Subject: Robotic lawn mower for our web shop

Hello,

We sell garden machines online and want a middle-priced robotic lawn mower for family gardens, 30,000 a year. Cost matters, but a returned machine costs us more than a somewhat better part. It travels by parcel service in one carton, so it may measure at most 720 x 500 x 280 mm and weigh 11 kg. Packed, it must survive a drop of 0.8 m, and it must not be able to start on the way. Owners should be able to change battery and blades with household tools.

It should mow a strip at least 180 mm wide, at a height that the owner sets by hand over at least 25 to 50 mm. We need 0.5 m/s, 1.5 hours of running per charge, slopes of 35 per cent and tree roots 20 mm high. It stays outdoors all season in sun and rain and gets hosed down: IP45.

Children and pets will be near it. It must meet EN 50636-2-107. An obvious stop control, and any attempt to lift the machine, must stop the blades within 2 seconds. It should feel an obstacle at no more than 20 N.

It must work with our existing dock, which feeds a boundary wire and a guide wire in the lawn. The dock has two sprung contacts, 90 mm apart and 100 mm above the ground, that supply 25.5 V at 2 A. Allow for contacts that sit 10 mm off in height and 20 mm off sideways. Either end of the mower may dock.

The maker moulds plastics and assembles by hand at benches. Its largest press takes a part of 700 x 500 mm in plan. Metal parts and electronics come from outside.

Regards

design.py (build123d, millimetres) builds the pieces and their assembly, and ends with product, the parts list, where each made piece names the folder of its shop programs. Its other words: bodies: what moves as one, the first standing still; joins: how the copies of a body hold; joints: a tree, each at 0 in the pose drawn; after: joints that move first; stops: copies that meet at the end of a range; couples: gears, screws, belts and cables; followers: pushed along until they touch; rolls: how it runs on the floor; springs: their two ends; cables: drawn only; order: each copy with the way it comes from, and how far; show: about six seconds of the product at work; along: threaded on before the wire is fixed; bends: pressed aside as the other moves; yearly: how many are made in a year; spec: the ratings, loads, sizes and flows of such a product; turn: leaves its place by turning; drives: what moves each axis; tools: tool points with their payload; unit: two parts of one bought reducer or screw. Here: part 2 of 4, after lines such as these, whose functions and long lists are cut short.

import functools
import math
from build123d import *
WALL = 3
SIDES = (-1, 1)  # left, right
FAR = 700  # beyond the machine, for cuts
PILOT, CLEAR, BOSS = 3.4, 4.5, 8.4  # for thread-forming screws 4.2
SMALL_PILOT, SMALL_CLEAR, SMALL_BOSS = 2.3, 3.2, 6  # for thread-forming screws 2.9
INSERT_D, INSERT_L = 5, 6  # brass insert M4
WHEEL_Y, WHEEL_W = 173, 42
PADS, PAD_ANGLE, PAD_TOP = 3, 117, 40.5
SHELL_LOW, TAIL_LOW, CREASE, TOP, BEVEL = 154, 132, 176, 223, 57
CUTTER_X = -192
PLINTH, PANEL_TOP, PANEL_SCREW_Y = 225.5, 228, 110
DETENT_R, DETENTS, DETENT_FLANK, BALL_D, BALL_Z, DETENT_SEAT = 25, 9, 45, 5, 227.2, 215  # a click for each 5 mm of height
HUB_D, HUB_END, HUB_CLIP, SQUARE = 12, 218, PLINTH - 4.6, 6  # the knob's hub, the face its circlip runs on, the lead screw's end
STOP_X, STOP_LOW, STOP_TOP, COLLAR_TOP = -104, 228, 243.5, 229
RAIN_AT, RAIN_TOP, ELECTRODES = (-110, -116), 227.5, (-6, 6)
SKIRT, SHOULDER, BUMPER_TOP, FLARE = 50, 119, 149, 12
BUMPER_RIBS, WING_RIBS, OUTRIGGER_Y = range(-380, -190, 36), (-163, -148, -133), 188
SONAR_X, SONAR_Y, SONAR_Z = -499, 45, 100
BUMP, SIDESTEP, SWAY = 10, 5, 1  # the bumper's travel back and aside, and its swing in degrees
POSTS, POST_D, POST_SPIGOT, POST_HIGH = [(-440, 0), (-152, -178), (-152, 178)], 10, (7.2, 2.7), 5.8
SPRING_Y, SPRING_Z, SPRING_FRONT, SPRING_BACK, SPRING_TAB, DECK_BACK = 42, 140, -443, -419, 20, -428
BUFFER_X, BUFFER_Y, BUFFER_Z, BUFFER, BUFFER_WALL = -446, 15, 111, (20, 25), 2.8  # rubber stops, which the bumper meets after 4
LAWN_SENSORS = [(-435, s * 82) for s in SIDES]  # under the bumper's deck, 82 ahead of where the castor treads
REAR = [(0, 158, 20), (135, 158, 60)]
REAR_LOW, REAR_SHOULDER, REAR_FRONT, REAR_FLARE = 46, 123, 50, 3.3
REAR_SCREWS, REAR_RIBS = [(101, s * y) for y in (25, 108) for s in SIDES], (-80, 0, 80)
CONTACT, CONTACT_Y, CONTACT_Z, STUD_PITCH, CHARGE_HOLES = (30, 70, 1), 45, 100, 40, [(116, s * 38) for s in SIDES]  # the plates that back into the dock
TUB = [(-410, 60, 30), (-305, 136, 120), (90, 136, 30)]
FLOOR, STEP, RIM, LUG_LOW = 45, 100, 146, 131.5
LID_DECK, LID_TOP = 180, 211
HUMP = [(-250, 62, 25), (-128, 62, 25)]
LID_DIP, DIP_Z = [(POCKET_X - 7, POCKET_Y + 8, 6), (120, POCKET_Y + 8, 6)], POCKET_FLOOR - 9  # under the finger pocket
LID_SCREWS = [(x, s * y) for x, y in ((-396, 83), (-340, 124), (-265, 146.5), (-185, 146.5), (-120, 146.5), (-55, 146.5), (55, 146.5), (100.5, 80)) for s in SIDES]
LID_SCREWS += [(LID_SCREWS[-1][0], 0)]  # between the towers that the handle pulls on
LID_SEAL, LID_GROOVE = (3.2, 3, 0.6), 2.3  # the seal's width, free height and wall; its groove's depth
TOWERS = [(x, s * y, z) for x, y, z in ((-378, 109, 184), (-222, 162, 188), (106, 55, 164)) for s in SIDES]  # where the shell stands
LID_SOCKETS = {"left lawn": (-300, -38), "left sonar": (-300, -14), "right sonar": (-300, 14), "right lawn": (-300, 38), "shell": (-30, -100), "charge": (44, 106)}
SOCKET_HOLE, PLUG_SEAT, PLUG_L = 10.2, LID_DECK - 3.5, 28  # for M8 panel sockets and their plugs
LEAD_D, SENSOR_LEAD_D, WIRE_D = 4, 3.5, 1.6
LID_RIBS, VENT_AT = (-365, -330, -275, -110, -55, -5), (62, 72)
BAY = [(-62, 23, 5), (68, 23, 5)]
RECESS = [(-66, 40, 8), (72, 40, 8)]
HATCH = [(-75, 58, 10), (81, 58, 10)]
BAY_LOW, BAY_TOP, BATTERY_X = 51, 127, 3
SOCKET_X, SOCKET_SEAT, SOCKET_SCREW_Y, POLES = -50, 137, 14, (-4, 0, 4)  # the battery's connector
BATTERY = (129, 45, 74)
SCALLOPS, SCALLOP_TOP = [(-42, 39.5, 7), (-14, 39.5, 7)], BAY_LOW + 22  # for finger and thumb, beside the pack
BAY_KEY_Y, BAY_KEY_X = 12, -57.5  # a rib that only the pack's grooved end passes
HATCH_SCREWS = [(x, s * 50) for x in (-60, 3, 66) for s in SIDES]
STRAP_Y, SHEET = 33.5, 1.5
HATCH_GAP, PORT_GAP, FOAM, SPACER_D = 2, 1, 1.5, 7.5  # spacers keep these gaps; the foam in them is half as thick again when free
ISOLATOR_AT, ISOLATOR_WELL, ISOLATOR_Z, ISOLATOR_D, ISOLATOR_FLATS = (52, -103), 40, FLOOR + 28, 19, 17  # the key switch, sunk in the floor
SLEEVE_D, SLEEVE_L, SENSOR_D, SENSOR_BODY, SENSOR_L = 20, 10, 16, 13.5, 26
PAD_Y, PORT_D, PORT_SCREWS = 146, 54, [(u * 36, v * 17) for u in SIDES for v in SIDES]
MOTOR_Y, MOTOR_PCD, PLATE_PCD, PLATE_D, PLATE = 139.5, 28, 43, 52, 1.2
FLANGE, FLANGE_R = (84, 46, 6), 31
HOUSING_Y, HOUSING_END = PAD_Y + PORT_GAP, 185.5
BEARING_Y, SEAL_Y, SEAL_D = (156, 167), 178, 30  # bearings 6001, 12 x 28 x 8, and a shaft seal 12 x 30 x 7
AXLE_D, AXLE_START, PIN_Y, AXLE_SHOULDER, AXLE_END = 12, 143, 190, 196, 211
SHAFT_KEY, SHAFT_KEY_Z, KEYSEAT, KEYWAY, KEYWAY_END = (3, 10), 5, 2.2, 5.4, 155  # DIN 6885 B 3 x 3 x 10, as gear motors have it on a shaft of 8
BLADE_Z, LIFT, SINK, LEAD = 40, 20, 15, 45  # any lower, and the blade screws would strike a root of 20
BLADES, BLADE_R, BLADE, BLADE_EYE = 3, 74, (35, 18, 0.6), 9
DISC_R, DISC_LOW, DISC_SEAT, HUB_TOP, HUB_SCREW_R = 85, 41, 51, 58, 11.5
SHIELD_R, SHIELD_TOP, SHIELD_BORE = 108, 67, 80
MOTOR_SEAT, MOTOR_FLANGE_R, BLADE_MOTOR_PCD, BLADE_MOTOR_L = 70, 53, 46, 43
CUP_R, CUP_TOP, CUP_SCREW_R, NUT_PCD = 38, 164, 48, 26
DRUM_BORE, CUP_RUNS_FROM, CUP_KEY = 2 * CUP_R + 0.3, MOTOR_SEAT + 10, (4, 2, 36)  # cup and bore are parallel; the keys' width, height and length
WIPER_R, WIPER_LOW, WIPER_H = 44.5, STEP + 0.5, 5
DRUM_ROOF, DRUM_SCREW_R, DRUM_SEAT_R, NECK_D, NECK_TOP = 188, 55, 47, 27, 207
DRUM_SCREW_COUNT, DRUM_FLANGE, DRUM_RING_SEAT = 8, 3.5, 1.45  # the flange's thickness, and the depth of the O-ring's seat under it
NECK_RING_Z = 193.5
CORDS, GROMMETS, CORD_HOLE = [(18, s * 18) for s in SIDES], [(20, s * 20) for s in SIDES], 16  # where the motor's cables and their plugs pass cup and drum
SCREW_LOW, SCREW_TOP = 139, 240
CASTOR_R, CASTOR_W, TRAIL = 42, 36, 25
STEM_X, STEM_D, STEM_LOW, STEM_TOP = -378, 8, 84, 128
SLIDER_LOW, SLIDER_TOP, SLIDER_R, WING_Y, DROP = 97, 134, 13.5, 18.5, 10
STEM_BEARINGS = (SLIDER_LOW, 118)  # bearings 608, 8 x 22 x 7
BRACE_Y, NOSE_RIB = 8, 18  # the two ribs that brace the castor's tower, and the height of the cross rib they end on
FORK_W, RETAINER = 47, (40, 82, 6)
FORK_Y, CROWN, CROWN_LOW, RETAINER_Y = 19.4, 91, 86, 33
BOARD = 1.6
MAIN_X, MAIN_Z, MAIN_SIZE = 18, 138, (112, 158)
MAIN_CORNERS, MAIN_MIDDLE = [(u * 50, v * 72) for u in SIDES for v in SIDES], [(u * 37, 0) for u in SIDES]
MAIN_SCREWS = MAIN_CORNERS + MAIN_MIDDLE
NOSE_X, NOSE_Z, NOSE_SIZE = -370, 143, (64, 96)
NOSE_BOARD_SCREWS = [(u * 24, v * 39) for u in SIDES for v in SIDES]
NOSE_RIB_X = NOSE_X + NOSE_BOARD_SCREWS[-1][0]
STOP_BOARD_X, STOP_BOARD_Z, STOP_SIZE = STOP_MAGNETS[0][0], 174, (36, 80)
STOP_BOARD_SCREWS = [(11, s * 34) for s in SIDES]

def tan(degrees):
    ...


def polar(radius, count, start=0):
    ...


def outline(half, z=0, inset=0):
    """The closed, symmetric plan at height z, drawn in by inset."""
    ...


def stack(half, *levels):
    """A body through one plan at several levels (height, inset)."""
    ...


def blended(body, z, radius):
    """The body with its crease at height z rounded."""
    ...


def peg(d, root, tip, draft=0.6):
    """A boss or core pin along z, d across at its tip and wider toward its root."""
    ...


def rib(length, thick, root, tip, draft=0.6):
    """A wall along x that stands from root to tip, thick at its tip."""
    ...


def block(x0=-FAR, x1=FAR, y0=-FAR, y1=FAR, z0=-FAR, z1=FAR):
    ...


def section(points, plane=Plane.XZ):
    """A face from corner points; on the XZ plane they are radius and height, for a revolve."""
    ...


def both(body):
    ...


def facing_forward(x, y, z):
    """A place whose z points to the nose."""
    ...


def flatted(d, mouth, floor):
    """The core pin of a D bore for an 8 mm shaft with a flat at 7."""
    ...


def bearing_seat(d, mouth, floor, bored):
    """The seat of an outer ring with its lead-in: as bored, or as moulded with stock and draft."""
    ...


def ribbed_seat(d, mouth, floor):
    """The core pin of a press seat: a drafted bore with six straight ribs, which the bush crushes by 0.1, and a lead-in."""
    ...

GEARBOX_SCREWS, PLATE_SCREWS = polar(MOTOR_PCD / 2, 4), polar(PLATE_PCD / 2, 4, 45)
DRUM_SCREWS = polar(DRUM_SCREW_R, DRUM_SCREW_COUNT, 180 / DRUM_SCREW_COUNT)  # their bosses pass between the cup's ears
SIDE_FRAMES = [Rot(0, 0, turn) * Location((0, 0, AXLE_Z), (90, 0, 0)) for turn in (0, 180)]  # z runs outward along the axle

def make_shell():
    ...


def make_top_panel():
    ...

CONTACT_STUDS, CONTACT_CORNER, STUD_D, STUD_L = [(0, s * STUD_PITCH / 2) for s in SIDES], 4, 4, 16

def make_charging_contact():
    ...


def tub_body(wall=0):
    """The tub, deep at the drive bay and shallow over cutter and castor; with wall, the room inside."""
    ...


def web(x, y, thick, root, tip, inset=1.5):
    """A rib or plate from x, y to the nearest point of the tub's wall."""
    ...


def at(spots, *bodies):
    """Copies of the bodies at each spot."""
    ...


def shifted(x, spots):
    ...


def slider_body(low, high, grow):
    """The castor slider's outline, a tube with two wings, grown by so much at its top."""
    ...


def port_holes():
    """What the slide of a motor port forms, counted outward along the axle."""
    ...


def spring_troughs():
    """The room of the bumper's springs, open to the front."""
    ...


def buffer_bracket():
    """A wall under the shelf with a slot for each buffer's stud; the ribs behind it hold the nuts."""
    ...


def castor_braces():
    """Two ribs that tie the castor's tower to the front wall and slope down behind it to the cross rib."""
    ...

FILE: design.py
def make_tub():
    pillars = [(shifted(MAIN_X, MAIN_CORNERS), FLOOR, MAIN_Z), (shifted(NOSE_X, NOSE_BOARD_SCREWS), STEP, NOSE_Z)]
    drum_screws = shifted(CUTTER_X, DRUM_SCREWS)
    retainer_screws = [(STEM_X, s * RETAINER_Y) for s in SIDES]
    strap_screws = [(BATTERY_X, s * STRAP_Y) for s in SIDES]
    socket_screws = [(SOCKET_X, s * SOCKET_SCREW_Y) for s in SIDES]
    cheeks, tongue = SPRING_FRONT + BUMP + 1, SPRING_Y - SPRING_TAB / 2 - SIDESTEP - 0.5  # what the spring tabs leave of the shelf
    with BuildPart() as outside:
        add(tub_body())
        add(stack(TUB, (RIM - 5, -7), (RIM, -7.1)))  # rim
        lugs = LID_SCREWS + REAR_SCREWS
        add([*at(lugs, peg(BOSS, RIM, LUG_LOW), peg(13, RIM, RIM - WALL)), *(web(x, y, 1.8, RIM - 1, LUG_LOW + 2, 2.6) for x, y in lugs)])
        add([stack([(x, y, 2), (-405, y, 2)], (RIM - WALL, 0.1), (RIM, 0)) for x, y in ((-449.5, tongue), (cheeks, 54))])  # shelf for the bumper's nose
        add(buffer_bracket())
        with Locations([(0, s * SPRING_Y) for s in SIDES]):
            add(rib(SPRING_BACK + 2.2 - cheeks, 16, RIM, SPRING_Z - 8).moved(Pos((SPRING_BACK + 2.8 + cheeks) / 2, 0)))
            add(rib(cheeks - SPRING_FRONT + 3, 10.2, SPRING_Z - 5.2, SPRING_Z - 8).moved(Pos((SPRING_FRONT + cheeks) / 2, 0)))
        for s, (x, _) in zip(SIDES, POSTS[1:]):  # boxed outriggers for its wings
            add([web(x, s * OUTRIGGER_Y, 32, RIM, RIM - WALL), rib(30.6, 1.6, RIM - 1, STEP + 1).moved(Pos(x, s * (OUTRIGGER_Y - 1.5)))])
            add([web(x + u * 14.3, s * (OUTRIGGER_Y - 1.5), 1.6, RIM - 1, STEP + 1, 2.6) for u in SIDES])
        add([*at(POSTS, peg(BOSS + 2, RIM, LUG_LOW)), *(web(x, y, 2, RIM - 1, LUG_LOW + 1, 2.6) for x, y in POSTS)])
        pad = [peg(PORT_D + 5, 130, PAD_Y), *at(PORT_SCREWS, peg(BOSS, 130, PAD_Y))]
        pad += [rib(2 * math.hypot(*PORT_SCREWS[0]), 2, 130, PAD_Y).moved(Rot(0, 0, math.degrees(math.atan2(v, u)))) for u, v in PORT_SCREWS[2:]]
        add([body.moved(frame) for frame in SIDE_FRAMES for body in pad])
        add(at(drum_screws, peg(BOSS, STEP + 1, STEP - 8.9)))
    with BuildPart() as tub:
        add(outside.part)
        add(tub_body(WALL), mode=Mode.SUBTRACT)
        add(stack(TUB, (RIM - LID_GROOVE, -3.8), (RIM + 1, -3.9)) - stack(TUB, (RIM - 3, -0.2), (RIM + 2, -0.1)), mode=Mode.SUBTRACT)  # groove of the lid seal
        add([stack(BAY, (FLOOR + 1, -WALL - 1.3), (BAY_TOP + WALL, -WALL)), stack(RECESS, (FLOOR + 1, -WALL - 0.1), (BAY_LOW + WALL, -WALL))])  # battery bay
        add([stack(SCALLOPS, (BAY_LOW + 1, -WALL), (SCALLOP_TOP + WALL, 0.4 - WALL)), peg(ISOLATOR_WELL + 2 * WALL, FLOOR + 1, ISOLATOR_Z + WALL).moved(Pos(*ISOLATOR_AT))])
        add([*at(HATCH_SCREWS, peg(10, FLOOR + 1, FLOOR + 11)), *at(strap_screws, peg(BOSS, BAY_LOW + 1, BAY_LOW + 15))])
        add([body for spots, low, high in pillars for body in at(spots, peg(13.5, low + 1, high - 11, 1), peg(SMALL_BOSS, high - 12, high))])
        across = [(MAIN_X + MAIN_CORNERS[0][0], FLOOR, 32), (NOSE_RIB_X, STEP, NOSE_RIB), (-268, STEP, 18), (-6, FLOOR, 32)]  # ribs, most of them through the boards' pillars
        ribs = [rib(2 * FAR, 1.8, low + 1, low + high).moved(Location((x, 0), 90)) for x, low, high in across]
        ribs += [rib(220, 1.8, FLOOR + 1, FLOOR + 32).moved(Pos(0, y)) for _, y in MAIN_CORNERS[:2]]
        add([body & tub_body(WALL / 2) for body in ribs + castor_braces()])
        add([*at(shifted(MAIN_X, MAIN_MIDDLE), peg(SMALL_BOSS, BAY_TOP + 1, MAIN_Z)), *at(socket_screws, peg(SMALL_BOSS, BAY_TOP + 1, SOCKET_SEAT))])
        add([slider_body(STEP + 1, SLIDER_TOP + WALL, 3).moved(Pos(STEM_X, 0)), *at(retainer_screws, peg(BOSS, STEP + 1, STEP + 15))])  # castor tower
        add(peg(2 * DRUM_SEAT_R + 10, STEP + 1, STEP - 1.5).moved(Pos(CUTTER_X, 0)))
        bay_key = rib(10, 1.8, BAY_TOP + 1, BAY_LOW + 2).moved(Pos(BAY_KEY_X - 5.8, BAY_KEY_Y))
        add([stack(BAY, (FLOOR, -1.3), (BAY_TOP, 0)) - bay_key, stack(SCALLOPS, (BAY_LOW - 1, 0), (SCALLOP_TOP, 0.4)), stack(RECESS, (FLOOR - 1, -0.1), (BAY_LOW, 0)), slider_body(STEP - 1, SLIDER_TOP, 0.25).moved(Pos(STEM_X, 0))], mode=Mode.SUBTRACT)
        holes = [*at([(SOCKET_X, 0)], peg(16, BAY_TOP - 1, BAY_TOP + 4, 0)), *at(strap_screws, peg(PILOT, BAY_LOW, BAY_LOW + 12.5))]
        holes += at(HATCH_SCREWS, peg(INSERT_D, FLOOR, FLOOR + INSERT_L, 0), peg(4.2, FLOOR, FLOOR + 8.5, 0))
        holes += [body for spots, low, high in pillars for body in at(spots, peg(8.5, low - 1, high - 13.5, 1), peg(SMALL_PILOT, high, high - 9.5))]
        holes += [*at(shifted(MAIN_X, MAIN_MIDDLE), peg(SMALL_PILOT, MAIN_Z, MAIN_Z - 8.8)), *at(socket_screws, peg(SMALL_PILOT, SOCKET_SEAT, SOCKET_SEAT - 8.4))]
        holes += [*at(retainer_screws, peg(PILOT, STEP, STEP + 12.5)), *at(drum_screws, peg(PILOT, STEP + WALL, STEP - 7.2))]
        opening = (peg(2 * WIPER_R - 7, STEP + 4, STEP - 2), peg(2 * DRUM_SEAT_R + 0.4, STEP + 4, WIPER_LOW), peg(2 * DRUM_SEAT_R + 6.2, STEP + 4, STEP + WALL - DRUM_RING_SEAT))
        holes += at([(CUTTER_X, 0)], *opening)  # the cutter's opening, with a ledge under the wiper and the O-ring's seat
        double_d = peg(ISOLATOR_D + 0.2, FLOOR, ISOLATOR_Z + 4, 0) & block(x0=-ISOLATOR_FLATS / 2 - 0.1, x1=ISOLATOR_FLATS / 2 + 0.1)
        holes += at([ISOLATOR_AT], peg(ISOLATOR_WELL, FLOOR - 1, ISOLATOR_Z), peg(ISOLATOR_D + 3.8, FLOOR, ISOLATOR_Z + 1.15, 0), double_d)  # with its O-ring's seat
        holes += [*at(lugs, peg(PILOT - 0.2, RIM, LUG_LOW)), *at(POSTS, peg(PILOT - 0.2, RIM, LUG_LOW), peg(POST_SPIGOT[0] + 0.25, RIM, RIM - POST_SPIGOT[1] - 0.2, 0))]
        add(holes + spring_troughs(), mode=Mode.SUBTRACT)
        add([body.moved(frame) for frame in SIDE_FRAMES for body in port_holes()], mode=Mode.SUBTRACT)
    return tub.part


def make_lid():
    flange, inner = RIM + WALL, WALL + 0.3
    towers = [(x, y) for x, y, _ in TOWERS]
    with BuildPart() as lid:
        add(blended(stack(TUB, (RIM - 1.5, inner + 0.5), (RIM, inner), (LID_DECK, inner + 1)), LID_DECK, 6))  # its foot is a pilot in the tub
        add([stack(TUB, (RIM, -7.1), (flange, -7)), *at(LID_SCREWS, peg(13, RIM, flange)), blended(stack(HUMP, (LID_DECK - 1, -2), (LID_TOP, 0)), LID_TOP, 5)])
        add([*(web(x, y, 14, RIM, flange) for x, y in towers), *(web(x, y, 2, RIM + 1, min(z - 1, LID_DECK - 8), 5) for x, y, z in TOWERS)])
        add([peg(15.5, RIM, z, 1).moved(Pos(x, y)) for x, y, z in TOWERS])
        room = blended(stack(TUB, (RIM - 2, inner + WALL), (LID_DECK - WALL, inner + 1 + WALL)), LID_DECK - WALL, 3)
        add([room - stack(LID_DIP, (DIP_Z - WALL, -WALL), (LID_DECK, -WALL - 0.3)), stack(LID_DIP, (DIP_Z, 0), (LID_DECK + 1, -0.3))], mode=Mode.SUBTRACT)
        add(blended(stack(HUMP, (LID_DECK - 4, 1), (LID_TOP - WALL, WALL)), LID_TOP - WALL, 2), mode=Mode.SUBTRACT)
        deck = stack(TUB, (LID_DECK - 1, 11), (LID_DECK + 12, 16))
        add([rib(FAR, 1.8, LID_DECK - 1, LID_DECK + 11).moved(Location((x, 0), 90)) & deck for x in LID_RIBS])
        board_screws = shifted(STOP_BOARD_X, STOP_BOARD_SCREWS)
        mouth = NECK_RING_Z - 2  # of the sleeve that seals on the drum's neck and keeps its bearing in
        add([peg(NECK_D + 7.4, LID_TOP - 1, mouth).moved(Pos(CUTTER_X, 0)), *at(board_screws, peg(SMALL_BOSS, LID_DECK - 1, STOP_BOARD_Z), peg(SMALL_BOSS, LID_DECK - 1, STOP_BOARD_Z + 11))])
        holes = at([(CUTTER_X, 0)], peg(NECK_D + 3.2, mouth, NECK_RING_Z + 1.8), peg(NECK_D + 3.2, mouth - 0.1, mouth + 0.7, 30), peg(NECK_D + 0.4, mouth, NECK_TOP + 0.3), peg(19, NECK_TOP, LID_TOP + 1, 0))
        holes += at(board_screws, peg(SMALL_PILOT, STOP_BOARD_Z, STOP_BOARD_Z + 8.8))
        holes += [body.moved(Pos(x, y)) for x, y, z in TOWERS for body in (peg(10.2, RIM - 1, z - WALL, 1), peg(CLEAR, z - 4, z + 1, 0))]
        holes += [*at(LID_SCREWS, peg(CLEAR, RIM, flange, 0)), *at([VENT_AT], peg(8, LID_DECK - 4, LID_DECK + 1, 0))]
        holes += at(LID_SOCKETS.values(), peg(SOCKET_HOLE, LID_DECK - 4, LID_DECK + 1, 0))
        add(holes, mode=Mode.SUBTRACT)
    return lid.part


def make_lid_seal():
    """A hollow arch, soft enough not to bow lid and tub between their screws. Drawn free: the lid squeezes it by 0.7."""
    wide, high, wall = LID_SEAL
    path = outline(TUB, RIM - LID_GROOVE, -2)
    with BuildPart() as seal:
        with BuildSketch(Plane(path @ 0, x_dir=Vector(0, 0, 1).cross(path % 0), z_dir=path % 0)):
            SlotOverall(2 * high, wide, rotation=90)
            SlotOverall(2 * (high - wall), wide - 2 * wall, rotation=90, mode=Mode.SUBTRACT)
            split(bisect_by=Plane.ZX)
        sweep(path=path)
    return seal.part


GASKET_HOLE = SPACER_D + 0.5


def make_battery_hatch():
    seat, high = FLOOR - HATCH_GAP, BAY_LOW - 1
    with BuildPart() as hatch:
        add(stack(HATCH, (seat - WALL, 0.3), (seat, 0)))
        add(stack(RECESS, (seat - 1, 0.4), (high, 0.6)) - stack(RECESS, (seat - 2, 2.4), (high + 1, 2.2)) - block(BATTERY_X - 10, BATTERY_X + 10))  # pilot rim
        add(at([(x, 0) for x in (-40, -18, 24, 46)], rib(1.8, 2 * RECESS[0][1] - 3, seat - 1, high)))
        add(at(HATCH_SCREWS, peg(SPACER_D, seat - 1, FLOOR)))
        add(at(HATCH_SCREWS, peg(CLEAR, FLOOR + 1, seat - 4, 0)), mode=Mode.SUBTRACT)
    return hatch.part


def make_hatch_gasket():
    """Closed-cell EPDM foam, drawn free: the hatch squeezes it by a third."""
    with BuildPart() as gasket:
        with BuildSketch():
            add(Face(outline(HATCH), [outline(RECESS)]))
            with Locations(HATCH_SCREWS):
                Circle(GASKET_HOLE / 2, mode=Mode.SUBTRACT)
        extrude(amount=FOAM * HATCH_GAP, dir=(0, 0, 1))
    return gasket.part


STRAP, PAD_FOAM = (16, 2 * STRAP_Y + 11, 3), (70, 36, 3)


def make_battery_strap():
    with BuildPart() as strap:
        with BuildSketch():
            RectangleRounded(*STRAP)
            with GridLocations(0, 2 * STRAP_Y, 1, 2):
                Circle(CLEAR / 2, mode=Mode.SUBTRACT)
        extrude(amount=SHEET)
    return strap.part


def make_battery_pad():
    """Drawn free: the battery squeezes it by a third."""
    with BuildPart() as pad:
        with BuildSketch():
            RectangleRounded(*PAD_FOAM)
        extrude(amount=WALL)
    return pad.part


def make_sensor_sleeve():
    """Drawn free: socket and sensor squeeze it."""
    outer, inner = SLEEVE_D / 2 + 0.2, SENSOR_D / 2 - 0.15
    with BuildPart() as sleeve:
        revolve(section([(inner + 0.5, 0), (outer, 0), (outer, SLEEVE_L - 0.7), (outer - 0.7, SLEEVE_L), (inner, SLEEVE_L), (inner, 0.5)]), Axis.Z)
    return sleeve.part


# ---------------------------------------------------------------- Drive unit


def make_bearing_housing(bored=True):
    face, flange, (first, second) = MOTOR_Y + PLATE, HOUSING_Y + WALL, BEARING_Y
    with BuildPart() as housing:
        with BuildSketch(Plane.XY.offset(HOUSING_Y)):
            RectangleRounded(*FLANGE)
            Circle(FLANGE_R)
        extrude(amount=WALL)
        add(at(PORT_SCREWS, peg(SPACER_D, HOUSING_Y + 1, PAD_Y)))
        add(at(PORT_SCREWS, peg(CLEAR, PAD_Y - 1, flange + 1, 0)), mode=Mode.SUBTRACT)
        revolve(section([(24.4, HOUSING_Y + 1), (24.5, face), (PORT_D / 2 - 0.7, face), (PORT_D / 2 - 0.18, face + 0.6), (PORT_D / 2 - 0.1, HOUSING_Y + 1)]), Axis.Z)  # pilot in the tub's port
        add(peg(SEAL_D + 4.6, flange - 1, HOUSING_END))
        add(at(PLATE_SCREWS, peg(SMALL_BOSS + 0.6, HOUSING_Y + 1, face), peg(SMALL_BOSS, flange - 1, flange + 2)))
        with PolarLocations(0, 4):
            add(Solid.make_loft([Wire.make_rect(long, thick, Plane((15 + long / 2, 0, z))) for long, thick, z in ((14.5, 2.2, flange - 1), (2.6, 1.6, WHEEL_Y + 2))], ruled=True))
        add([peg(28.8, HOUSING_Y, first, 1.5), bearing_seat(28, first, first + 8, bored), peg(24, first, second, 1.5), bearing_seat(28, second + 8, second, bored)], mode=Mode.SUBTRACT)  # seats of two 6001 bearings
        add([peg(SEAL_D - 0.45, HOUSING_END, second + 8, 1), peg(SEAL_D - 0.2, HOUSING_END, HOUSING_END - 0.8, 25)], mode=Mode.SUBTRACT)  # and of a shaft seal
        add(at(PLATE_SCREWS, peg(SMALL_PILOT + 0.1, face, flange)), mode=Mode.SUBTRACT)
    return housing.part


def make_port_gasket():
    """Closed-cell EPDM foam, drawn free: the housing squeezes it by a third."""
    return ring(PORT_D, 2 * FLANGE_R, FOAM * PORT_GAP)


PLATE_HOLES = [(22.1, [(0, 0)]), (SMALL_CLEAR, GEARBOX_SCREWS + PLATE_SCREWS)]  # the face of a 36 mm gear motor


def make_motor_plate():
    with BuildPart() as plate:
        with BuildSketch():
            Circle(PLATE_D / 2)
            for d, spots in PLATE_HOLES:
                with Locations(spots):
                    Circle(d / 2, mode=Mode.SUBTRACT)
        extrude(amount=PLATE)
    return plate.part


COLLAR_D, COLLAR_FACE, SOCKET_D, SOCKET_END, AXLE_THREAD = 18, 16, 8.02, 161, 13
SHOULDER_LEAD = (0.3, 1)  # leads the bearings, the seal and the hub on
CLIP_Y, CLIP_GROOVE = BEARING_Y[1] + 8, (11.5, 1.1)  # for DIN 471 12


def make_axle():
    r, collar, socket, floor = AXLE_D / 2, COLLAR_D / 2, SOCKET_D / 2, CLIP_GROOVE[0] / 2
    inside = [(0, SOCKET_END + 1 + 3.9 / tan(70)), (3.9, SOCKET_END + 1), (3.9, SOCKET_END), (socket, SOCKET_END), (socket, AXLE_START + 0.3), (socket + 0.3, AXLE_START)]
    outside = [(collar - 0.5, AXLE_START), (collar, AXLE_START + 0.5), (collar, BEARING_Y[0] - 1), (COLLAR_FACE / 2, BEARING_Y[0]), (r, BEARING_Y[0]), (r, CLIP_Y), (floor, CLIP_Y), (floor, CLIP_Y + CLIP_GROOVE[1]), (r, CLIP_Y + CLIP_GROOVE[1])]
    outside += [(r, AXLE_SHOULDER - SHOULDER_LEAD[1]), (r - SHOULDER_LEAD[0], AXLE_SHOULDER), (4, AXLE_SHOULDER), (4, AXLE_END - 1), (3, AXLE_END), (0, AXLE_END)]
    with BuildPart() as axle:
        revolve(section(inside + outside), Axis.Z)
        with Locations(Location((0, 0, PIN_Y), (0, 90, 0))):
            Cylinder(2, 2 * AXLE_D, mode=Mode.SUBTRACT)  # drive pin
        add(block(0, KEYWAY, -SHAFT_KEY[0] / 2, SHAFT_KEY[0] / 2, AXLE_START, KEYWAY_END), mode=Mode.SUBTRACT)  # keyway
    return axle.part


# ---------------------------------------------------------------- Cutter


def keyways(low, high, grow):
    """The drum's two keyways, grown by so much."""
    return rib(CUP_KEY[0] + 2 * grow, 2 * (CUP_R + CUP_KEY[1] + grow), low, high)


BORE_END, CORE_D = CUP_TOP + LIFT + 1, DRUM_BORE - 1.8  # the bore is moulded with draft from CORE_D at the roof, then bored parallel


def make_drum(bored=True):
    seat, roof, foot, nest = STEP + WALL, DRUM_ROOF + WALL, WIPER_LOW + 0.2, WIPER_LOW + 0.9 * WIPER_H
    with BuildPart() as drum:
        add([peg(2 * CUP_R + 5, nest, roof), keyways(nest, roof, 2.8)])
        spigot = [(CUP_R, nest), (WIPER_R, nest), (WIPER_R + 0.1, foot), (DRUM_SEAT_R - 0.5, foot), (DRUM_SEAT_R, foot + 0.5), (DRUM_SEAT_R, seat)]  # round the wiper's nest
        flange = [(DRUM_SCREW_R + 6, seat), (DRUM_SCREW_R + 5.9, seat + DRUM_FLANGE), (DRUM_SEAT_R - 0.5, seat + DRUM_FLANGE)]
        revolve(section([*spigot, *flange, (WIPER_R + 1, nest + 2.5), (CUP_R, nest + 2.5)]), Axis.Z)
        with PolarLocations(0, 4, 45):  # gussets
            add(Solid.make_loft([Wire.make_rect(long, thick, Plane((CUP_R + 1 + long / 2, 0, z))) for long, thick, z in ((13, 2.2, nest), (2.6, 1.5, seat + 36))], ruled=True))
        add([peg(NECK_D - 0.2, roof - 1, NECK_TOP), peg(NECK_D + 2.6, roof - 1, NECK_RING_Z - 1)])  # the neck, and a step under its O-ring
        add([peg(CORE_D, STEP, DRUM_ROOF, 0.55), keyways(STEP, DRUM_ROOF, 0.15), peg(2 * CUP_R - 0.2, nest - 0.1, nest + 1, 40)], mode=Mode.SUBTRACT)
        if bored:
            add(peg(DRUM_BORE, STEP, BORE_END, 0), mode=Mode.SUBTRACT)
        add([peg(19.6, DRUM_ROOF - 1, NECK_TOP - 7), bearing_seat(22, NECK_TOP, NECK_TOP - 7, bored)], mode=Mode.SUBTRACT)  # seat of a 608 bearing
        add([*at(DRUM_SCREWS, peg(CLEAR, seat, seat + DRUM_FLANGE, 0)), *at(GROMMETS, peg(CORD_HOLE, DRUM_ROOF - 1, roof + 1, 0))], mode=Mode.SUBTRACT)
    return drum.part


def make_cup_wiper():
    """Its lip scrapes the cup and closes the drum against clippings. Drawn free: the drum squeezes it by a tenth, and the cup spreads the lip by 0.3."""
    lip, tip, top = CUP_R - 0.3, WIPER_LOW + 0.5, WIPER_LOW + WIPER_H
    with BuildPart() as wiper:
        revolve(section([(lip, tip), (lip + 0.7, tip), (lip + 2.5, top - 2), (WIPER_R - 3.5, top - 2), (WIPER_R - 3.3, WIPER_LOW), (WIPER_R + 0.2, WIPER_LOW), (WIPER_R + 0.1, top), (lip + 2.2, top), (lip, tip + 0.5)]), Axis.Z)
    return wiper.part


def make_motor_cup():
    wide, high, long = CUP_KEY
    key = [(CUP_R - 1, CUP_TOP - long), (CUP_R + high, CUP_TOP - long + 4), (CUP_R + high, CUP_TOP - 6), (CUP_R - 1, CUP_TOP - 1)]  # it ends above the wiper
    with BuildPart() as cup:
        revolve(section([(0, MOTOR_SEAT), (CUP_R + 0.1, MOTOR_SEAT), (CUP_R, CUP_RUNS_FROM), (CUP_R, CUP_TOP - 1.5), (CUP_R - 1, CUP_TOP), (0, CUP_TOP)]), Axis.Z)
        add(both(Solid.extrude(section(key, Plane.YZ.offset(-wide / 2)), (wide, 0, 0))))
        with PolarLocations(CUP_SCREW_R, 4, 45):
            add([peg(10, MOTOR_SEAT, MOTOR_SEAT + 8), rib(10, 2.2, MOTOR_SEAT, MOTOR_SEAT + 8).moved(Pos(-6, 0))])
            add([peg(INSERT_D, MOTOR_SEAT, MOTOR_SEAT + INSERT_L, 0), peg(4.2, MOTOR_SEAT, MOTOR_SEAT + 9, 0)], mode=Mode.SUBTRACT)
        add(peg(2 * (CUP_R - WALL), MOTOR_SEAT - 1, CUP_TOP - WALL), mode=Mode.SUBTRACT)
        with PolarLocations(CUP_R - 6, 4):
            add(rib(8, 2, CUP_TOP - 1, DRUM_ROOF - LIFT - 0.5))  # they take a knock from below at the greatest height
        holes = [(18.25, [(0, 0)]), (SMALL_CLEAR, polar(NUT_PCD / 2, 3)), (CORD_HOLE, CORDS)]
        add([body for d, spots in holes for body in at(spots, peg(d, CUP_TOP - 4, CUP_TOP + 1, 0))], mode=Mode.SUBTRACT)
    return cup.part


SEAL_Z, SEAL_BORE = MOTOR_SEAT - 9, 22.02


def make_motor_flange(bored=True):
    """The cup's floor: it carries the blade motor and passes its heat to the air over the disc."""
    pilot, rim = CUP_R - 2.2, SHIELD_BORE / 2 - 0.15
    top = [(9.5, MOTOR_SEAT), (pilot - 2.4, MOTOR_SEAT), (pilot - 2.2, MOTOR_SEAT + 2.2), (pilot - 0.7, MOTOR_SEAT + 2.2), (pilot - 0.05, MOTOR_SEAT + 1.5), (pilot, MOTOR_SEAT), (MOTOR_FLANGE_R, MOTOR_SEAT)]
    below = [(MOTOR_FLANGE_R - WALL * tan(1.5), SHIELD_TOP), (rim, SHIELD_TOP), (rim - 0.3, SHIELD_TOP - 5), (rim - 2, SHIELD_TOP - 5), (rim - 2.4, SHIELD_TOP), (13.7, SHIELD_TOP), (13.4, SEAL_Z - 1.5), (9.5, SEAL_Z - 1.5)]
    profile = section(top + below)
    roots = [(pilot - 2.4, 0, MOTOR_SEAT), (rim - 2.4, 0, SHIELD_TOP), (13.7, 0, SHIELD_TOP)]
    with BuildPart() as flange:
        revolve(profile.fillet_2d(1, [profile.vertices().sort_by_distance(root)[0] for root in roots]), Axis.Z)
        split(bisect_by=Plane((MOTOR_FLANGE_R - 0.5, 0, MOTOR_SEAT), z_dir=(-1, 0, tan(1.5))))  # a flat for the gate
        add(peg(SEAL_BORE, MOTOR_SEAT, SEAL_Z, 0) if bored else peg(20.8, MOTOR_SEAT, SEAL_Z, 3), mode=Mode.SUBTRACT)  # for an 8 x 22 shaft seal and the motor's pilot
        add(peg(21.4, MOTOR_SEAT, MOTOR_SEAT - 1, 30), mode=Mode.SUBTRACT)
        add(at(polar(BLADE_MOTOR_PCD / 2, 4) + polar(CUP_SCREW_R, 4, 45), peg(CLEAR, SHIELD_TOP - 1, MOTOR_SEAT, 2)), mode=Mode.SUBTRACT)
        add(at(polar(30.6, 2, 45), peg(3, SHIELD_TOP - 1, MOTOR_SEAT, 2)), mode=Mode.SUBTRACT)  # the cup drains and breathes here, in the lee of the disc
    return flange.part


def make_blade_shield():
    under, lip = SHIELD_TOP - WALL, BLADE_Z - 3  # level with the heads of the blade screws
    top = [(SHIELD_BORE / 2, SHIELD_TOP), (62, SHIELD_TOP), (SHIELD_R - 3, 58), (SHIELD_R - 1, 55), (SHIELD_R, lip)]
    below = [(SHIELD_R - 2.4, lip), (SHIELD_R - 3.5, 54), (SHIELD_R - 4.8, 55.6), (61.5, under), (SHIELD_BORE / 2, under)]
    with BuildPart() as shield:
        revolve(section(top + below), Axis.Z)
        add(at(polar(CUP_SCREW_R, 4, 45), peg(CLEAR, under - 1, SHIELD_TOP + 1, 0)), mode=Mode.SUBTRACT)
    return shield.part


HUB_LOW, SLINGER = DISC_SEAT - 6, HUB_TOP + 4


def make_disc_hub(tapped=True):
    with BuildPart() as hub:
        spigot = [(CLEAR / 2, HUB_LOW), (5.8, HUB_LOW), (6.2, HUB_LOW + 0.4), (6.35, HUB_TOP - 2.5), (14.6, HUB_TOP - 2.5), (14.8, DISC_SEAT), (16.4, DISC_SEAT)]
        revolve(section([*spigot, (16.7, SLINGER), (15, SLINGER), (14.8, HUB_TOP), (CLEAR / 2, HUB_TOP)]), Axis.Z)  # with the slinger rim
        add(at(polar(HUB_SCREW_R, BLADES, 60), peg(7.6, HUB_TOP - 1, DISC_SEAT, 1)))
        add(flatted(8.06, HUB_TOP + 1, HUB_LOW + WALL), mode=Mode.SUBTRACT)
        if tapped:
            add(at(polar(HUB_SCREW_R, BLADES, 60), peg(4, DISC_SEAT, HUB_TOP, 0)), mode=Mode.SUBTRACT)
    return hub.part


def make_blade_disc():
    under = [(6.4, DISC_SEAT - WALL), (26, DISC_SEAT - WALL), (58, DISC_LOW), (DISC_R - 2, DISC_LOW), (DISC_R - 0.2, DISC_LOW + 1.8), (DISC_R, DISC_LOW + 7)]
    top = [(DISC_R - 2.2, DISC_LOW + 7), (DISC_R - 2.6, DISC_LOW + WALL), (58.5, DISC_LOW + WALL), (26.5, DISC_SEAT), (6.4, DISC_SEAT)]
    with BuildPart() as disc:
        revolve(section(under + top), Axis.Z)
        with PolarLocations(BLADE_R, BLADES):
            add([peg(10.4, DISC_LOW + 1, DISC_LOW + 9.5), rib(6, 2, DISC_LOW + 1, DISC_LOW + 6.5).moved(Pos(7, 0))])
            add([peg(INSERT_D, DISC_LOW, DISC_LOW + INSERT_L, 0), peg(4.2, DISC_LOW, DISC_LOW + 7.2, 0)], mode=Mode.SUBTRACT)
        add(at(polar(HUB_SCREW_R, BLADES, 60), peg(CLEAR, DISC_SEAT - 4, DISC_SEAT + 1, 0)), mode=Mode.SUBTRACT)
    return disc.part


BLADE_HOLE, BLADE_BEVEL = 6.4, 20


def make_blade():
    long, wide, thick = BLADE
    with BuildPart() as blade:
        land = wide / 2 - thick / tan(BLADE_BEVEL)
        extrude(section([(-wide / 2, 0), (wide / 2, 0), (land, thick), (-land, thick)], Plane.YZ.offset(-BLADE_EYE)), long, dir=(1, 0, 0))
        Hole(BLADE_HOLE / 2)
    return blade.part


BLADE_SCREW = dict(head=10.5, high=2.6, shoulder=6.2, step=1.2, long=INSERT_L, relief=(2.9, 1.4), key=3, deep=1.9)


def make_blade_screw():
    """A shoulder screw M4 with a thread relief; z = 0 is the face that bears on the insert."""
    s = BLADE_SCREW
    r, top, (neck, long) = s["head"] / 2, s["step"] + s["high"], s["relief"]
    with BuildPart() as screw:
        revolve(section([(0, top), (r - 1, top), (r, top - 1), (r, s["step"]), (s["shoulder"] / 2, s["step"]), (s["shoulder"] / 2, 0), (neck / 2, 0), (neck / 2, -long), (2, -long), (2, 0.4 - s["long"]), (1.6, -s["long"]), (0, -s["long"])]), Axis.Z)
        with BuildSketch(Plane.XY.offset(top)):
            RegularPolygon(s["key"] / 2, 6, major_radius=False)
        extrude(amount=-s["deep"], mode=Mode.SUBTRACT)
    return screw.part


# ---------------------------------------------------------------- Castor


def make_castor_slider(bored=True):
    lower, upper = STEM_BEARINGS
    with BuildPart() as slider:
        add([slider_body(STEP + DROP, SLIDER_TOP, 0), peg(2 * SLIDER_R + 0.2, STEP + DROP, SLIDER_LOW)])
        add([bearing_seat(22, lower, lower + 7, bored), peg(20.2, upper, lower + 7), bearing_seat(22, upper + 7, upper, bored), peg(22.8, SLIDER_TOP, upper + 7)], mode=Mode.SUBTRACT)  # seats of two 608 bearings
        pocket = stack([(-3.2, 3.9, 1.5), (3.2, 3.9, 1.5)], (STEP + DROP, 0), (SLIDER_TOP - 5.2, 0.25))
        add([peg(6.15, SLIDER_TOP, SLIDER_TOP - 3.2, 0).moved(Pos(0, s * WING_Y)) for s in SIDES] + at([(0, s * (WING_Y - 0.8)) for s in SIDES], pocket), mode=Mode.SUBTRACT)
    return slider.part


RETAINER_HOLES = [(2 * SLIDER_R + 0.8, [(0, 0)]), (CLEAR, [(0, s * RETAINER_Y) for s in SIDES])]

def make_castor_retainer():
    with BuildPart() as plate:
        with BuildSketch():
            RectangleRounded(*RETAINER)
            for d, spots in RETAINER_HOLES:
                with Locations(spots):
                    Circle(d / 2, mode=Mode.SUBTRACT)
        extrude(amount=SHEET)
    return plate.part


def fork_room():
    """The room between the fork's legs, and the stem's bore."""
    gap = [(-FORK_Y - 0.5, 0), (FORK_Y + 0.5, 0), (FORK_Y - 0.3, CROWN_LOW - 2), (FORK_Y - 2.3, CROWN_LOW), (2.3 - FORK_Y, CROWN_LOW), (0.3 - FORK_Y, CROWN_LOW - 2)]
    return Solid.extrude(section(gap, Plane.YZ.offset(-25)), (70, 0, 0)) - peg(13, CROWN, STEM_LOW, 1) + peg(STEM_D - 0.06, CROWN - 10, SLIDER_LOW, 0)


def make_castor_fork():
    with BuildPart() as fork:
        with BuildSketch(Plane.XZ) as side:
            Polygon((-13, CROWN), (-13, CROWN - 12), (TRAIL - 5, CASTOR_R - 10), (TRAIL + 13, CASTOR_R - 10), (13, CROWN), align=None)
            fillet(side.vertices().group_by(Axis.Y)[0], 8)
            fillet(side.vertices().group_by(Axis.Y)[-1], 2)
        extrude(amount=FORK_W / 2, both=True, taper=0.6)
        add(peg(12.4, CROWN - 1, SLIDER_LOW, 8))
        add(fork_room(), mode=Mode.SUBTRACT)
        with Locations(Location((TRAIL, 0, CASTOR_R), (90, 0, 0))):
            Cylinder(STEM_D / 2 + 0.1, 2 * FORK_W, mode=Mode.SUBTRACT)
    return fork.part


PIN_HEAD, PIN_GROOVE = (12, 2), (7.6, 0.9)  # groove for DIN 471 8
CASTOR_AXLE_D = 7.9  # runs in two pressed-in plain bushes of 8


def headed_pin(d, grip, long):
    """A pin with a head under z = 0, and a circlip's groove at grip."""
    r, head, floor = d / 2, PIN_HEAD[0] / 2, PIN_GROOVE[0] / 2
    groove = [(r, grip), (floor, grip), (floor, grip + PIN_GROOVE[1]), (r, grip + PIN_GROOVE[1])]
    with BuildPart() as pin:
        revolve(section([(0, -PIN_HEAD[1]), (head - 0.5, -PIN_HEAD[1]), (head, 0.5 - PIN_HEAD[1]), (head, 0), (r, 0), *groove, (r, long - 0.6), (r - 0.6, long), (0, long)]), Axis.Z)
    return pin.part


END_PLAY = 0.2  # ahead of the stem's circlip, for the moulded pieces in its stack; on the axle the fork's legs give
STEM_PIN, AXLE_PIN = (STEM_BEARINGS[1] + 7 - STEM_LOW + END_PLAY, STEM_TOP - STEM_LOW), (FORK_W, FORK_W + 3)


def make_castor_stem():
    return headed_pin(STEM_D, *STEM_PIN)


def make_castor_axle():
    return headed_pin(CASTOR_AXLE_D, *AXLE_PIN)


def castor_bowl(wall):
    high = CASTOR_W / 2 - wall
    with BuildPart() as bowl:
        with BuildSketch(Plane.XZ) as side:
            Polygon((0, 0), (CASTOR_R - wall, 0), (CASTOR_R - wall - 0.8, high), (0, high), align=None)
            fillet(side.vertices().group_by(Axis.Y)[-1].sort_by(Axis.X)[-1], 13 - wall)
        revolve(axis=Axis.Z)
    return bowl.part


def make_castor_half():
    """Two of these, welded rim to rim, are the castor's wheel."""
    high = CASTOR_W / 2
    with BuildPart() as half:
        add(castor_bowl(0))
        add(castor_bowl(WALL), mode=Mode.SUBTRACT)
        add([peg(15, high - 1, 0), peg(4.2, high - 1, 0).moved(Pos(0, 24)), peg(6.4, high - 1, 0).moved(Pos(0, -24))])  # hub and dowel posts
        with PolarLocations(22.5, 2):
            add(rib(33, 1.6, high - 2, 1) & castor_bowl(WALL / 2).moved(Pos(-22.5, 0)))
        add(peg(2.8, 0, -2.5, 1).moved(Pos(0, 24)))
        add([ribbed_seat(10, high, high - 9), peg(9.6, 0, high - 9), peg(3, 0, high - 3).moved(Pos(0, -24))], mode=Mode.SUBTRACT)
    return half.part


# ---------------------------------------------------------------- Boards and springs


def bare_board(size, screws):
    with BuildPart() as board:
        with BuildSketch():
            RectangleRounded(*size, 3)
            with Locations(screws):
                Circle(SMALL_CLEAR / 2, mode=Mode.SUBTRACT)
        extrude(amount=BOARD)
    return board.part


def make_main_board():
    return bare_board(MAIN_SIZE, MAIN_SCREWS)


def make_nose_board():
    return bare_board(NOSE_SIZE, NOSE_BOARD_SCREWS)


def make_stop_board():
    return bare_board(STOP_SIZE, STOP_BOARD_SCREWS)


BUMPER_SPRING = dict(wire=0.9, outer=10, active_coils=10, free_length=28, fitted_length=SPRING_BACK - SPRING_FRONT)
STOP_SPRING = dict(wire=1, outer=16, active_coils=5, free_length=25, fitted_length=STOP_TOP - 2.5 - TOP)
DETENT_SPRING = dict(wire=0.7, outer=4.7, active_coils=6, free_length=12.2, fitted_length=BALL_Z - BALL_D / 2 - DETENT_SEAT + 0.6)
CASTOR_SPRING = dict(wire=1, outer=21, active_coils=3, free_length=25, fitted_length=SLIDER_TOP - STEM_BEARINGS[1] - 7)


def ring(bore, outer, high):
    with BuildPart() as part:
        with BuildSketch():
            Circle(outer / 2)
            Circle(bore / 2, mode=Mode.SUBTRACT)
        extrude(amount=high)
    return part.part


def coil(spring):
    return ring(spring["outer"] - 2 * spring["wire"], spring["outer"], spring["fitted_length"])


def make_bumper_spring():
    return coil(BUMPER_SPRING)


def make_stop_spring():
    return coil(STOP_SPRING)


def make_detent_spring():
    return coil(DETENT_SPRING)


def make_castor_spring():
    """It drives the castor down when the nose is lifted, grass in the guide or not."""
    return coil(CASTOR_SPRING)


# ---------------------------------------------------------------- Bought parts

GEARBOX_L, CAN_L, ENCODER_L = 39.5, 57, 14  # 36 mm planetary gear motor; its face is z = 0


def turned(points):
    with BuildPart() as part:
        revolve(section(points), Axis.Z)
    return part.part


def make_gearbox():
    with BuildPart() as box:
        revolve(section([(0, -GEARBOX_L), (17.6, -GEARBOX_L), (18, 0.4 - GEARBOX_L), (18, -0.4), (17.6, 0), (11, 0), (11, 2.5), (4.1, 2.5), (4.1, -7), (0, -7)]), Axis.Z)
        add(at(GEARBOX_SCREWS, peg(3, 0, -7, 0)), mode=Mode.SUBTRACT)
    return box.part


def make_wheel_motor():
    end = -GEARBOX_L - CAN_L
    with BuildPart() as motor:
        revolve(section([(0, -GEARBOX_L), (17.9, -GEARBOX_L), (17.9, end + 1), (16.2, end), (16.2, end - ENCODER_L), (0, end - ENCODER_L)]), Axis.Z)
        with Locations((18, 0, end - ENCODER_L / 2)):
            Box(7, 15, 6)  # six-way socket on the encoder's cap
        with Locations((21, 0, end - ENCODER_L / 2)):
            Box(5, 13, 4.4, mode=Mode.SUBTRACT)
    return motor.part


def make_gearbox_shaft():
    with BuildPart() as shaft:
        revolve(section([(0, -7), (4, -7), (4, 19.6), (3.6, 20), (0, 20)]), Axis.Z)
        add(block(KEYSEAT, FAR, 0.01 - SHAFT_KEY[0] / 2, SHAFT_KEY[0] / 2 - 0.01, SHAFT_KEY_Z), mode=Mode.SUBTRACT)  # keyseat, P9
    return shaft.part


def make_shaft_key():
    with BuildPart() as key:
        Box(SHAFT_KEY[1], SHAFT_KEY[0], SHAFT_KEY[0], align=(Align.CENTER, Align.CENTER, Align.MIN))
        chamfer(key.edges(), 0.2)
    return key.part


def make_blade_motor():
    top = MOTOR_SEAT + BLADE_MOTOR_L
    with BuildPart() as motor:
        revolve(section([(0, top), (27.5, top), (28.5, top - 1), (28.5, MOTOR_SEAT), (11, MOTOR_SEAT), (11, MOTOR_SEAT - 2), (4.1, MOTOR_SEAT - 2), (4.1, top - 6), (0, top - 6)]), Axis.Z)
        add(at(polar(BLADE_MOTOR_PCD / 2, 4), peg(4, MOTOR_SEAT, MOTOR_SEAT + 9, 0)), mode=Mode.SUBTRACT)
        add(at(CORDS, peg(6, top - 2, top + 2, 0)))  # sealed outlets of the phase and Hall cables
    return motor.part


def make_blade_motor_shaft():
    low, top = HUB_LOW + WALL, MOTOR_SEAT + BLADE_MOTOR_L - 6
    with BuildPart() as shaft:
        revolve(section([(0, low + 9), (2, low + 9), (2, low), (3.6, low), (4, low + 0.4), (4, top), (0, top)]), Axis.Z)
        add(block(x0=3, z1=HUB_TOP + 1), mode=Mode.SUBTRACT)
    return shaft.part


NUT_Z, NUT_FLANGE, NUT_BODY = CUP_TOP - WALL, 4, 18
THREAD_LOW, THREAD_TOP = NUT_Z - NUT_FLANGE - SINK, NUT_Z + NUT_BODY + LIFT  # the nut runs against a shim ring at each end


def make_lead_screw():
    floor, clip = PIN_GROOVE[0] / 2, THREAD_LOW - 1
    low = [(0, SCREW_LOW), (4, SCREW_LOW), (4, clip - 0.9), (floor, clip - 0.9), (floor, clip), (4, clip), (4, THREAD_LOW), (6, THREAD_LOW)]
    high = [(6, THREAD_TOP), (4, THREAD_TOP), (4, NECK_TOP), (floor, NECK_TOP), (floor, NECK_TOP + 0.9), (4, NECK_TOP + 0.9), (4, SCREW_TOP - 1.5), (2.5, SCREW_TOP), (0, SCREW_TOP)]
    with BuildPart() as screw:
        revolve(section(low + high), Axis.Z)
        with PolarLocations(SQUARE / 2, 4):
            add(block(x0=0, z0=HUB_END - 2), mode=Mode.SUBTRACT)
    return screw.part


def make_lead_nut():
    low = NUT_Z - NUT_FLANGE
    with BuildPart() as nut:
        revolve(section([(6, low), (17, low), (17, NUT_Z), (9, NUT_Z), (9, NUT_Z + NUT_BODY), (6, NUT_Z + NUT_BODY)]), Axis.Z)
        add(at(polar(NUT_PCD / 2, 3), peg(3, NUT_Z, low, 0)), mode=Mode.SUBTRACT)
    return nut.part


def pole_blades(long):
    return at([(0, y) for y in POLES], block(-long / 2, long / 2, -0.4, 0.4, BAY_TOP - 11, BAY_TOP + 1))


def make_battery():
    with BuildPart() as pack:
        with Locations((BATTERY_X - SOCKET_X, 0, BAY_LOW)):
            Box(*BATTERY, align=(Align.CENTER, Align.CENTER, Align.MIN))
        fillet(pack.edges().filter_by(Axis.Z), 5)
        add(pole_blades(7.5), mode=Mode.SUBTRACT)  # its spring contacts, which float sideways
        add(block(x1=BAY_KEY_X - SOCKET_X + 1, y0=BAY_KEY_Y - 2.5, y1=BAY_KEY_Y + 2.5), mode=Mode.SUBTRACT)  # its keyway
    return pack.part


def make_battery_connector():
    with BuildPart() as plug:
        with BuildSketch(Plane.XY.offset(SOCKET_SEAT)):
            RectangleRounded(12, 2 * SOCKET_SCREW_Y + 8, 3)
            with GridLocations(0, 2 * SOCKET_SCREW_Y, 1, 2):
                Circle(SMALL_CLEAR / 2, mode=Mode.SUBTRACT)
        extrude(amount=2)
        add([peg(15.6, BAY_TOP + 0.5, SOCKET_SEAT + 5, 0), *pole_blades(6)])
    return plug.part


def make_sensor():
    """A sealed head of 16 that looks toward -z, with its electronics behind it."""
    return turned([(0, 0), (SENSOR_D / 2, 0), (SENSOR_D / 2, SLEEVE_L), (SENSOR_BODY / 2, SLEEVE_L), (SENSOR_BODY / 2, SENSOR_L), (0, SENSOR_L)])


def make_lid_socket():
    """An M8 panel socket with its sealing ring; z = 0 is the seat of its flange."""
    return turned([(0, -15), (2.5, -15), (2.5, -12), (5, -12), (5, 0), (6.5, 0), (6.5, 2.6), (6.1, 3), (4, 3), (4, -4), (2.7, -4), (2.7, 2.5), (0, 2.5)])


def make_lead_plug():
    """z = 0 is the front of its threaded ring."""
    return turned([(0, 6.5), (2.8, 6.5), (2.8, 0), (4, 0), (4, 6.5), (5, 6.5), (5, PLUG_L - 7), (3.2, PLUG_L), (0, PLUG_L)])


def make_buffer():
    """Its plate seats on z = 0, and its stud points to -z."""
    r, high = BUFFER[0] / 2, BUFFER[1]
    return turned([(0, -18), (3, -18), (3, 0), (r, 0), (r, high - 2), (r - 2, high), (0, high)])


ISOLATOR_TABS, ISOLATOR_DEPTH = (-4, 4), 37


def make_isolator():
    """z = 0 is the seat of its bezel."""
    r = ISOLATOR_D / 2
    with BuildPart() as switch:
        revolve(section([(0, -18), (6.05, -18), (6.05, 3), (12, 3), (13, 2), (13, 0), (r, 0), (r, -22), (8, -22), (8, -30), (0, -30)]), Axis.Z)
        with PolarLocations(ISOLATOR_FLATS / 2, 2):
            add(block(x0=0, z1=-1.15), mode=Mode.SUBTRACT)
        add(at([(x, 0) for x in ISOLATOR_TABS], block(-0.4, 0.4, -2.4, 2.4, -ISOLATOR_DEPTH, -29)))
    return switch.part


def make_isolator_key():
    """The key in its cylinder, turned to on."""
    with BuildPart() as key:
        add(peg(12, -18, 3, 0))
        with BuildSketch(Plane.XZ):
            with Locations((0, 15)):
                RectangleRounded(22, 18, 6)
                Rectangle(8, 13, align=(Align.CENTER, Align.MAX))
        extrude(amount=1.1, both=True)
    return key.part


KEY_LEADS, KEY_DEPTH, KEY_PANEL = (-2.5, 2.5), 20, 2


def make_power_key():
    """Its back is potted round its two leads."""
    return turned([(0, -2.6), (4.6, -2.6), (4.6, 1.5), (6.2, 1.5), (7, 0.7), (7, 0), (6, 0), (6, -12), (5, -12), (5, -KEY_DEPTH), (0, -KEY_DEPTH)])


def make_key_button():
    return turned([(0, -1), (4.5, -1), (4.5, 1.55), (4.25, 1.8), (0, 1.8)])


def make_key_nut():
    with BuildPart() as key_nut:
        with BuildSketch(Plane.XY.offset(-KEY_PANEL)):
            RegularPolygon(7, 6, major_radius=False)
            Circle(6.04, mode=Mode.SUBTRACT)
        extrude(amount=-3)
    return key_nut.part


def make_detent_ball():
    with BuildPart() as ball:
        Sphere(BALL_D / 2)
    return ball.part


def make_vent_plug():
    return turned([(0, 2.5), (6, 2.5), (7, 1.5), (7, 0), (3.93, 0), (3.93, -WALL - 1), (3.5, -WALL - 2), (2.5, -WALL - 2), (2.5, 1), (0, 1)])


def bearing(bore, outer, wide):
    """The inner and the outer ring."""
    r, seal, o = (bore / 2 + share * (outer - bore) / 2 for share in (0.32, 0.7, 1))
    return ring(bore, 2 * r, wide), turned([(r + 0.05, 0.3), (seal, 0.3), (seal, 0), (o, 0), (o, wide), (seal, wide), (seal, wide - 0.3), (r + 0.05, wide - 0.3)])


def shaft_seal(bore, outer, wide=7):
    r, o = bore / 2, outer / 2
    return turned([(o - 0.4, 0), (o, 0.7), (o, wide - 0.7), (o - 0.4, wide), (o - 1.4, wide), (o - 1.4, 2), (r + 2.4, 2), (r + 2.4, wide - 0.5), (r + 1.5, wide - 0.5), (r, 5), (r + 1.4, 2), (r, 0.5), (r + 1.5, 0)])


def circlip(groove, thick, band, lug, gap):
    with BuildPart() as clip:
        with BuildSketch():
            with Locations((0, 0.2 * band)):
                Circle(groove / 2 + 0.8 * band)
            Rectangle(gap + 2 * lug, groove / 2 + lug, align=(Align.CENTER, Align.MAX))
            Circle(groove / 2 + lug, mode=Mode.INTERSECT)
            Circle(groove / 2, mode=Mode.SUBTRACT)
            Rectangle(gap, groove + lug, align=(Align.CENTER, Align.MAX), mode=Mode.SUBTRACT)
        extrude(amount=thick)
    return clip.part


def screw(d, long, head, high, point):
    """A pan head screw with a cross recess."""
    with BuildPart() as part:
        revolve(section([(0, -long), (max(d / 2 - point / 2, 0.1 * d), -long), (d / 2, point - long), (d / 2, 0), (head / 2, 0), (head / 2, 0.55 * high), (0.32 * head, high), (0, high)]), Axis.Z)
        with BuildSketch(Plane.XY.offset(high)):
            Rectangle(0.5 * head, 0.2 * d)
            Rectangle(0.2 * d, 0.5 * head)
        extrude(amount=-0.6 * high, mode=Mode.SUBTRACT)
    return part.part


def tapping(d, long):
    return screw(d, long, round(1.9 * d, 1), 0.83 * d, 0.8 * d)


def pan_head(d, long):
    return screw(d, long, {3: 5.6, 4: 8}[d], {3: 2.4, 4: 3.1}[d], 0.12 * d)


def nut(d, flats, high, collar=0):
    with BuildPart() as part:
        with BuildSketch():
            RegularPolygon(flats / 2, 6, major_radius=False)
        extrude(amount=high)
        if collar:  # round a nylon insert
            add(peg(0.8 * flats, high, high + collar, 20))
        Hole(d / 2)
    return part.part


def o_ring(bore, cord):
    with BuildPart() as part:
        Torus((bore + cord) / 2, cord / 2)
    return part.part


def disc(d, high):
    return turned([(0, 0), (d / 2 - 0.15, 0), (d / 2, 0.2), (d / 2, high - 0.2), (d / 2 - 0.15, high), (0, high)])


def make_grommet():
    """As fitted round its cable: the slit is shut, and the bore stretched."""
    r, bore = CORD_HOLE / 2, LEAD_D / 2
    return turned([(bore, 2), (r + 1.2, 2), (r + 2, 1.2), (r + 2, 0), (r, 0), (r, -WALL), (r + 0.6, -WALL), (r + 0.6, -WALL - 0.6), (r - 0.4, -WALL - 2), (bore, -WALL - 2)])


def ring_terminal(d):
    """Its barrel points to +x and ends 17 from the eye."""
    with BuildPart() as part:
        with BuildSketch():
            Circle(0.95 * d)
            Rectangle(10, 3.4, align=(Align.MIN, Align.CENTER))
            Circle(d / 2 + 0.15, mode=Mode.SUBTRACT)
        extrude(amount=0.8)
        add(peg(4, 8, 17, 0).moved(Location((0, 0, 2.1), (0, 90, 0))))
    return part.part


# ---------------------------------------------------------------- Places

OVER = Rot(180, 0, 0)  # upside down: a screw that goes in from below
CUTTER, STEM = Pos(CUTTER_X, 0), Pos(STEM_X, 0)
CASTOR_AT = (STEM_X + TRAIL, 0, CASTOR_R)
CASTOR_SIDES = [Location(CASTOR_AT, (90 * s, 0, 0)) for s in (1, -1)]
AXLES = [frame * Rot(0, 0, PAD_ANGLE) for frame in SIDE_FRAMES]
MOTORS = [frame * Location((0, 0, MOTOR_Y), turn) for frame, turn in zip(SIDE_FRAMES, (0, 180))]  # both sockets look to the rear
BLADE_EYES = [CUTTER * Rot(0, 0, 360 * k / BLADES) * Pos(BLADE_R, 0) for k in range(BLADES)]
SENSORS = [facing_forward(SONAR_X, s * SONAR_Y, SONAR_Z) * OVER for s in SIDES] + [Pos(x, y, BUMPER_TOP - WALL - SLEEVE_L) for x, y in LAWN_SENSORS]
RAIN_PINS = [(RAIN_AT[0], RAIN_AT[1] + y) for y in ELECTRODES]
CONTACTS = [Location((REAR[-1][0] + (REAR_SHOULDER - CONTACT_Z) * tan(REAR_FLARE), s * CONTACT_Y, CONTACT_Z), (0, 90 - REAR_FLARE, 0)) for s in SIDES]  # z points to the rear
STUDS = [contact * Pos(*spot) * OVER for contact in CONTACTS for spot in CONTACT_STUDS]  # z points into the guard
TERMINALS = [stud * Location((0, 0, WALL + 3.2), 90 * s) for stud, s in zip(STUDS[::3], SIDES)]
ISOLATOR = Pos(*ISOLATOR_AT, ISOLATOR_Z) * OVER
DETENT_X = CUTTER_X - DETENT_R
UP, DOWN, FORE, AFT, OUT = [0, 0, 1], [0, 0, -1], [-1, 0, 0], [1, 0, 0], ([0, -1, 0], [0, 1, 0])


def above(spots, z, part):
    return [Pos(x, y, z) * part for x, y in spots]


def below(spots, z, part):
    return [Pos(x, y, z) * OVER * part for x, y in spots]


def on_axles(y, part):
    return [frame * Pos(0, 0, y) * part for frame in AXLES]


def on_sides(spots, y, part):
    return [frame * Pos(u, v, y) * part for frame in SIDE_FRAMES for u, v in spots]


if __name__ == "__main__":
    long_screw, short_screw, small_screw, m4, m3 = tapping(4.2, 16), tapping(4.2, 13), tapping(2.9, 9.5), pan_head(4, 10), pan_head(3, 6)
    clip_12, shim, washer, m4_long, stud_nut = circlip(11.5, 1, 1.8, 3.3, 3.3), ring(8, 14, 1), ring(4.3, 12, 1), pan_head(4, 12), nut(4, 7, 3.2)
    insert, clip_8, sleeve, sensor = turned([(2, 0), (2.5, 0), (2.5, -INSERT_L), (2, -INSERT_L)]), circlip(7.6, 0.8, 1.5, 3.2, 1.8), make_sensor_sleeve(), make_sensor()
    (inner_6001, outer_6001), (inner_608, outer_608) = bearing(12, 28, 8), bearing(8, 22, 7)
    gearbox, wheel_motor, gearbox_shaft, plate = make_gearbox(), make_wheel_motor(), make_gearbox_shaft(), make_motor_plate()
    blade, blade_screw, half, shaft_key = make_blade(), make_blade_screw(), make_castor_half(), make_shaft_key()
    bush = turned([(4.03, 1), (7.5, 1), (7.5, 0), (5, 0), (5, -8.2), (4.7, -9), (4.03, -9)])
    bumper_spring, buffer, buffer_nut, stub_screw = make_bumper_spring(), make_buffer(), nut(6, 10, 5.2), tapping(4.2, 9.5)
    contact, stud, terminal_4 = make_charging_contact(), turned([(0, 0), (STUD_D / 2, 0), (STUD_D / 2, STUD_L - 0.5), (STUD_D / 2 - 0.5, STUD_L), (0, STUD_L)]), ring_terminal(4)
    assembly = Compound(children=[
        Pos() * make_tub(),  # Tub-1
        Pos() * make_lid_seal(),  # Lid seal-1
        Pos() * make_lid(),  # Lid-1
        *above(LID_SCREWS, RIM + WALL, long_screw),  # Lid screw
        *above(LID_SOCKETS.values(), LID_DECK, make_lid_socket()),  # Lid socket
        *below(LID_SOCKETS.values(), LID_DECK - WALL, nut(10, 12, 2.5)),  # Socket nut
        *above(LID_SOCKETS.values(), PLUG_SEAT, make_lead_plug()),  # Lead plug
        *above(shifted(CUTTER_X, GROMMETS), DRUM_ROOF + WALL, make_grommet()),  # Grommet
        Pos(*VENT_AT, LID_DECK) * make_vent_plug(),  # Vent plug-1
        Pos() * make_shell(),  # Shell-1
        *[Pos(x, y, z - WALL) * OVER * long_screw for x, y, z in TOWERS],  # Shell screw
        Pos() * make_top_panel(),  # Top panel-1
        *above([(CUTTER_X, s * PANEL_SCREW_Y) for s in SIDES], PANEL_TOP - 0.5, small_screw),  # Panel screw
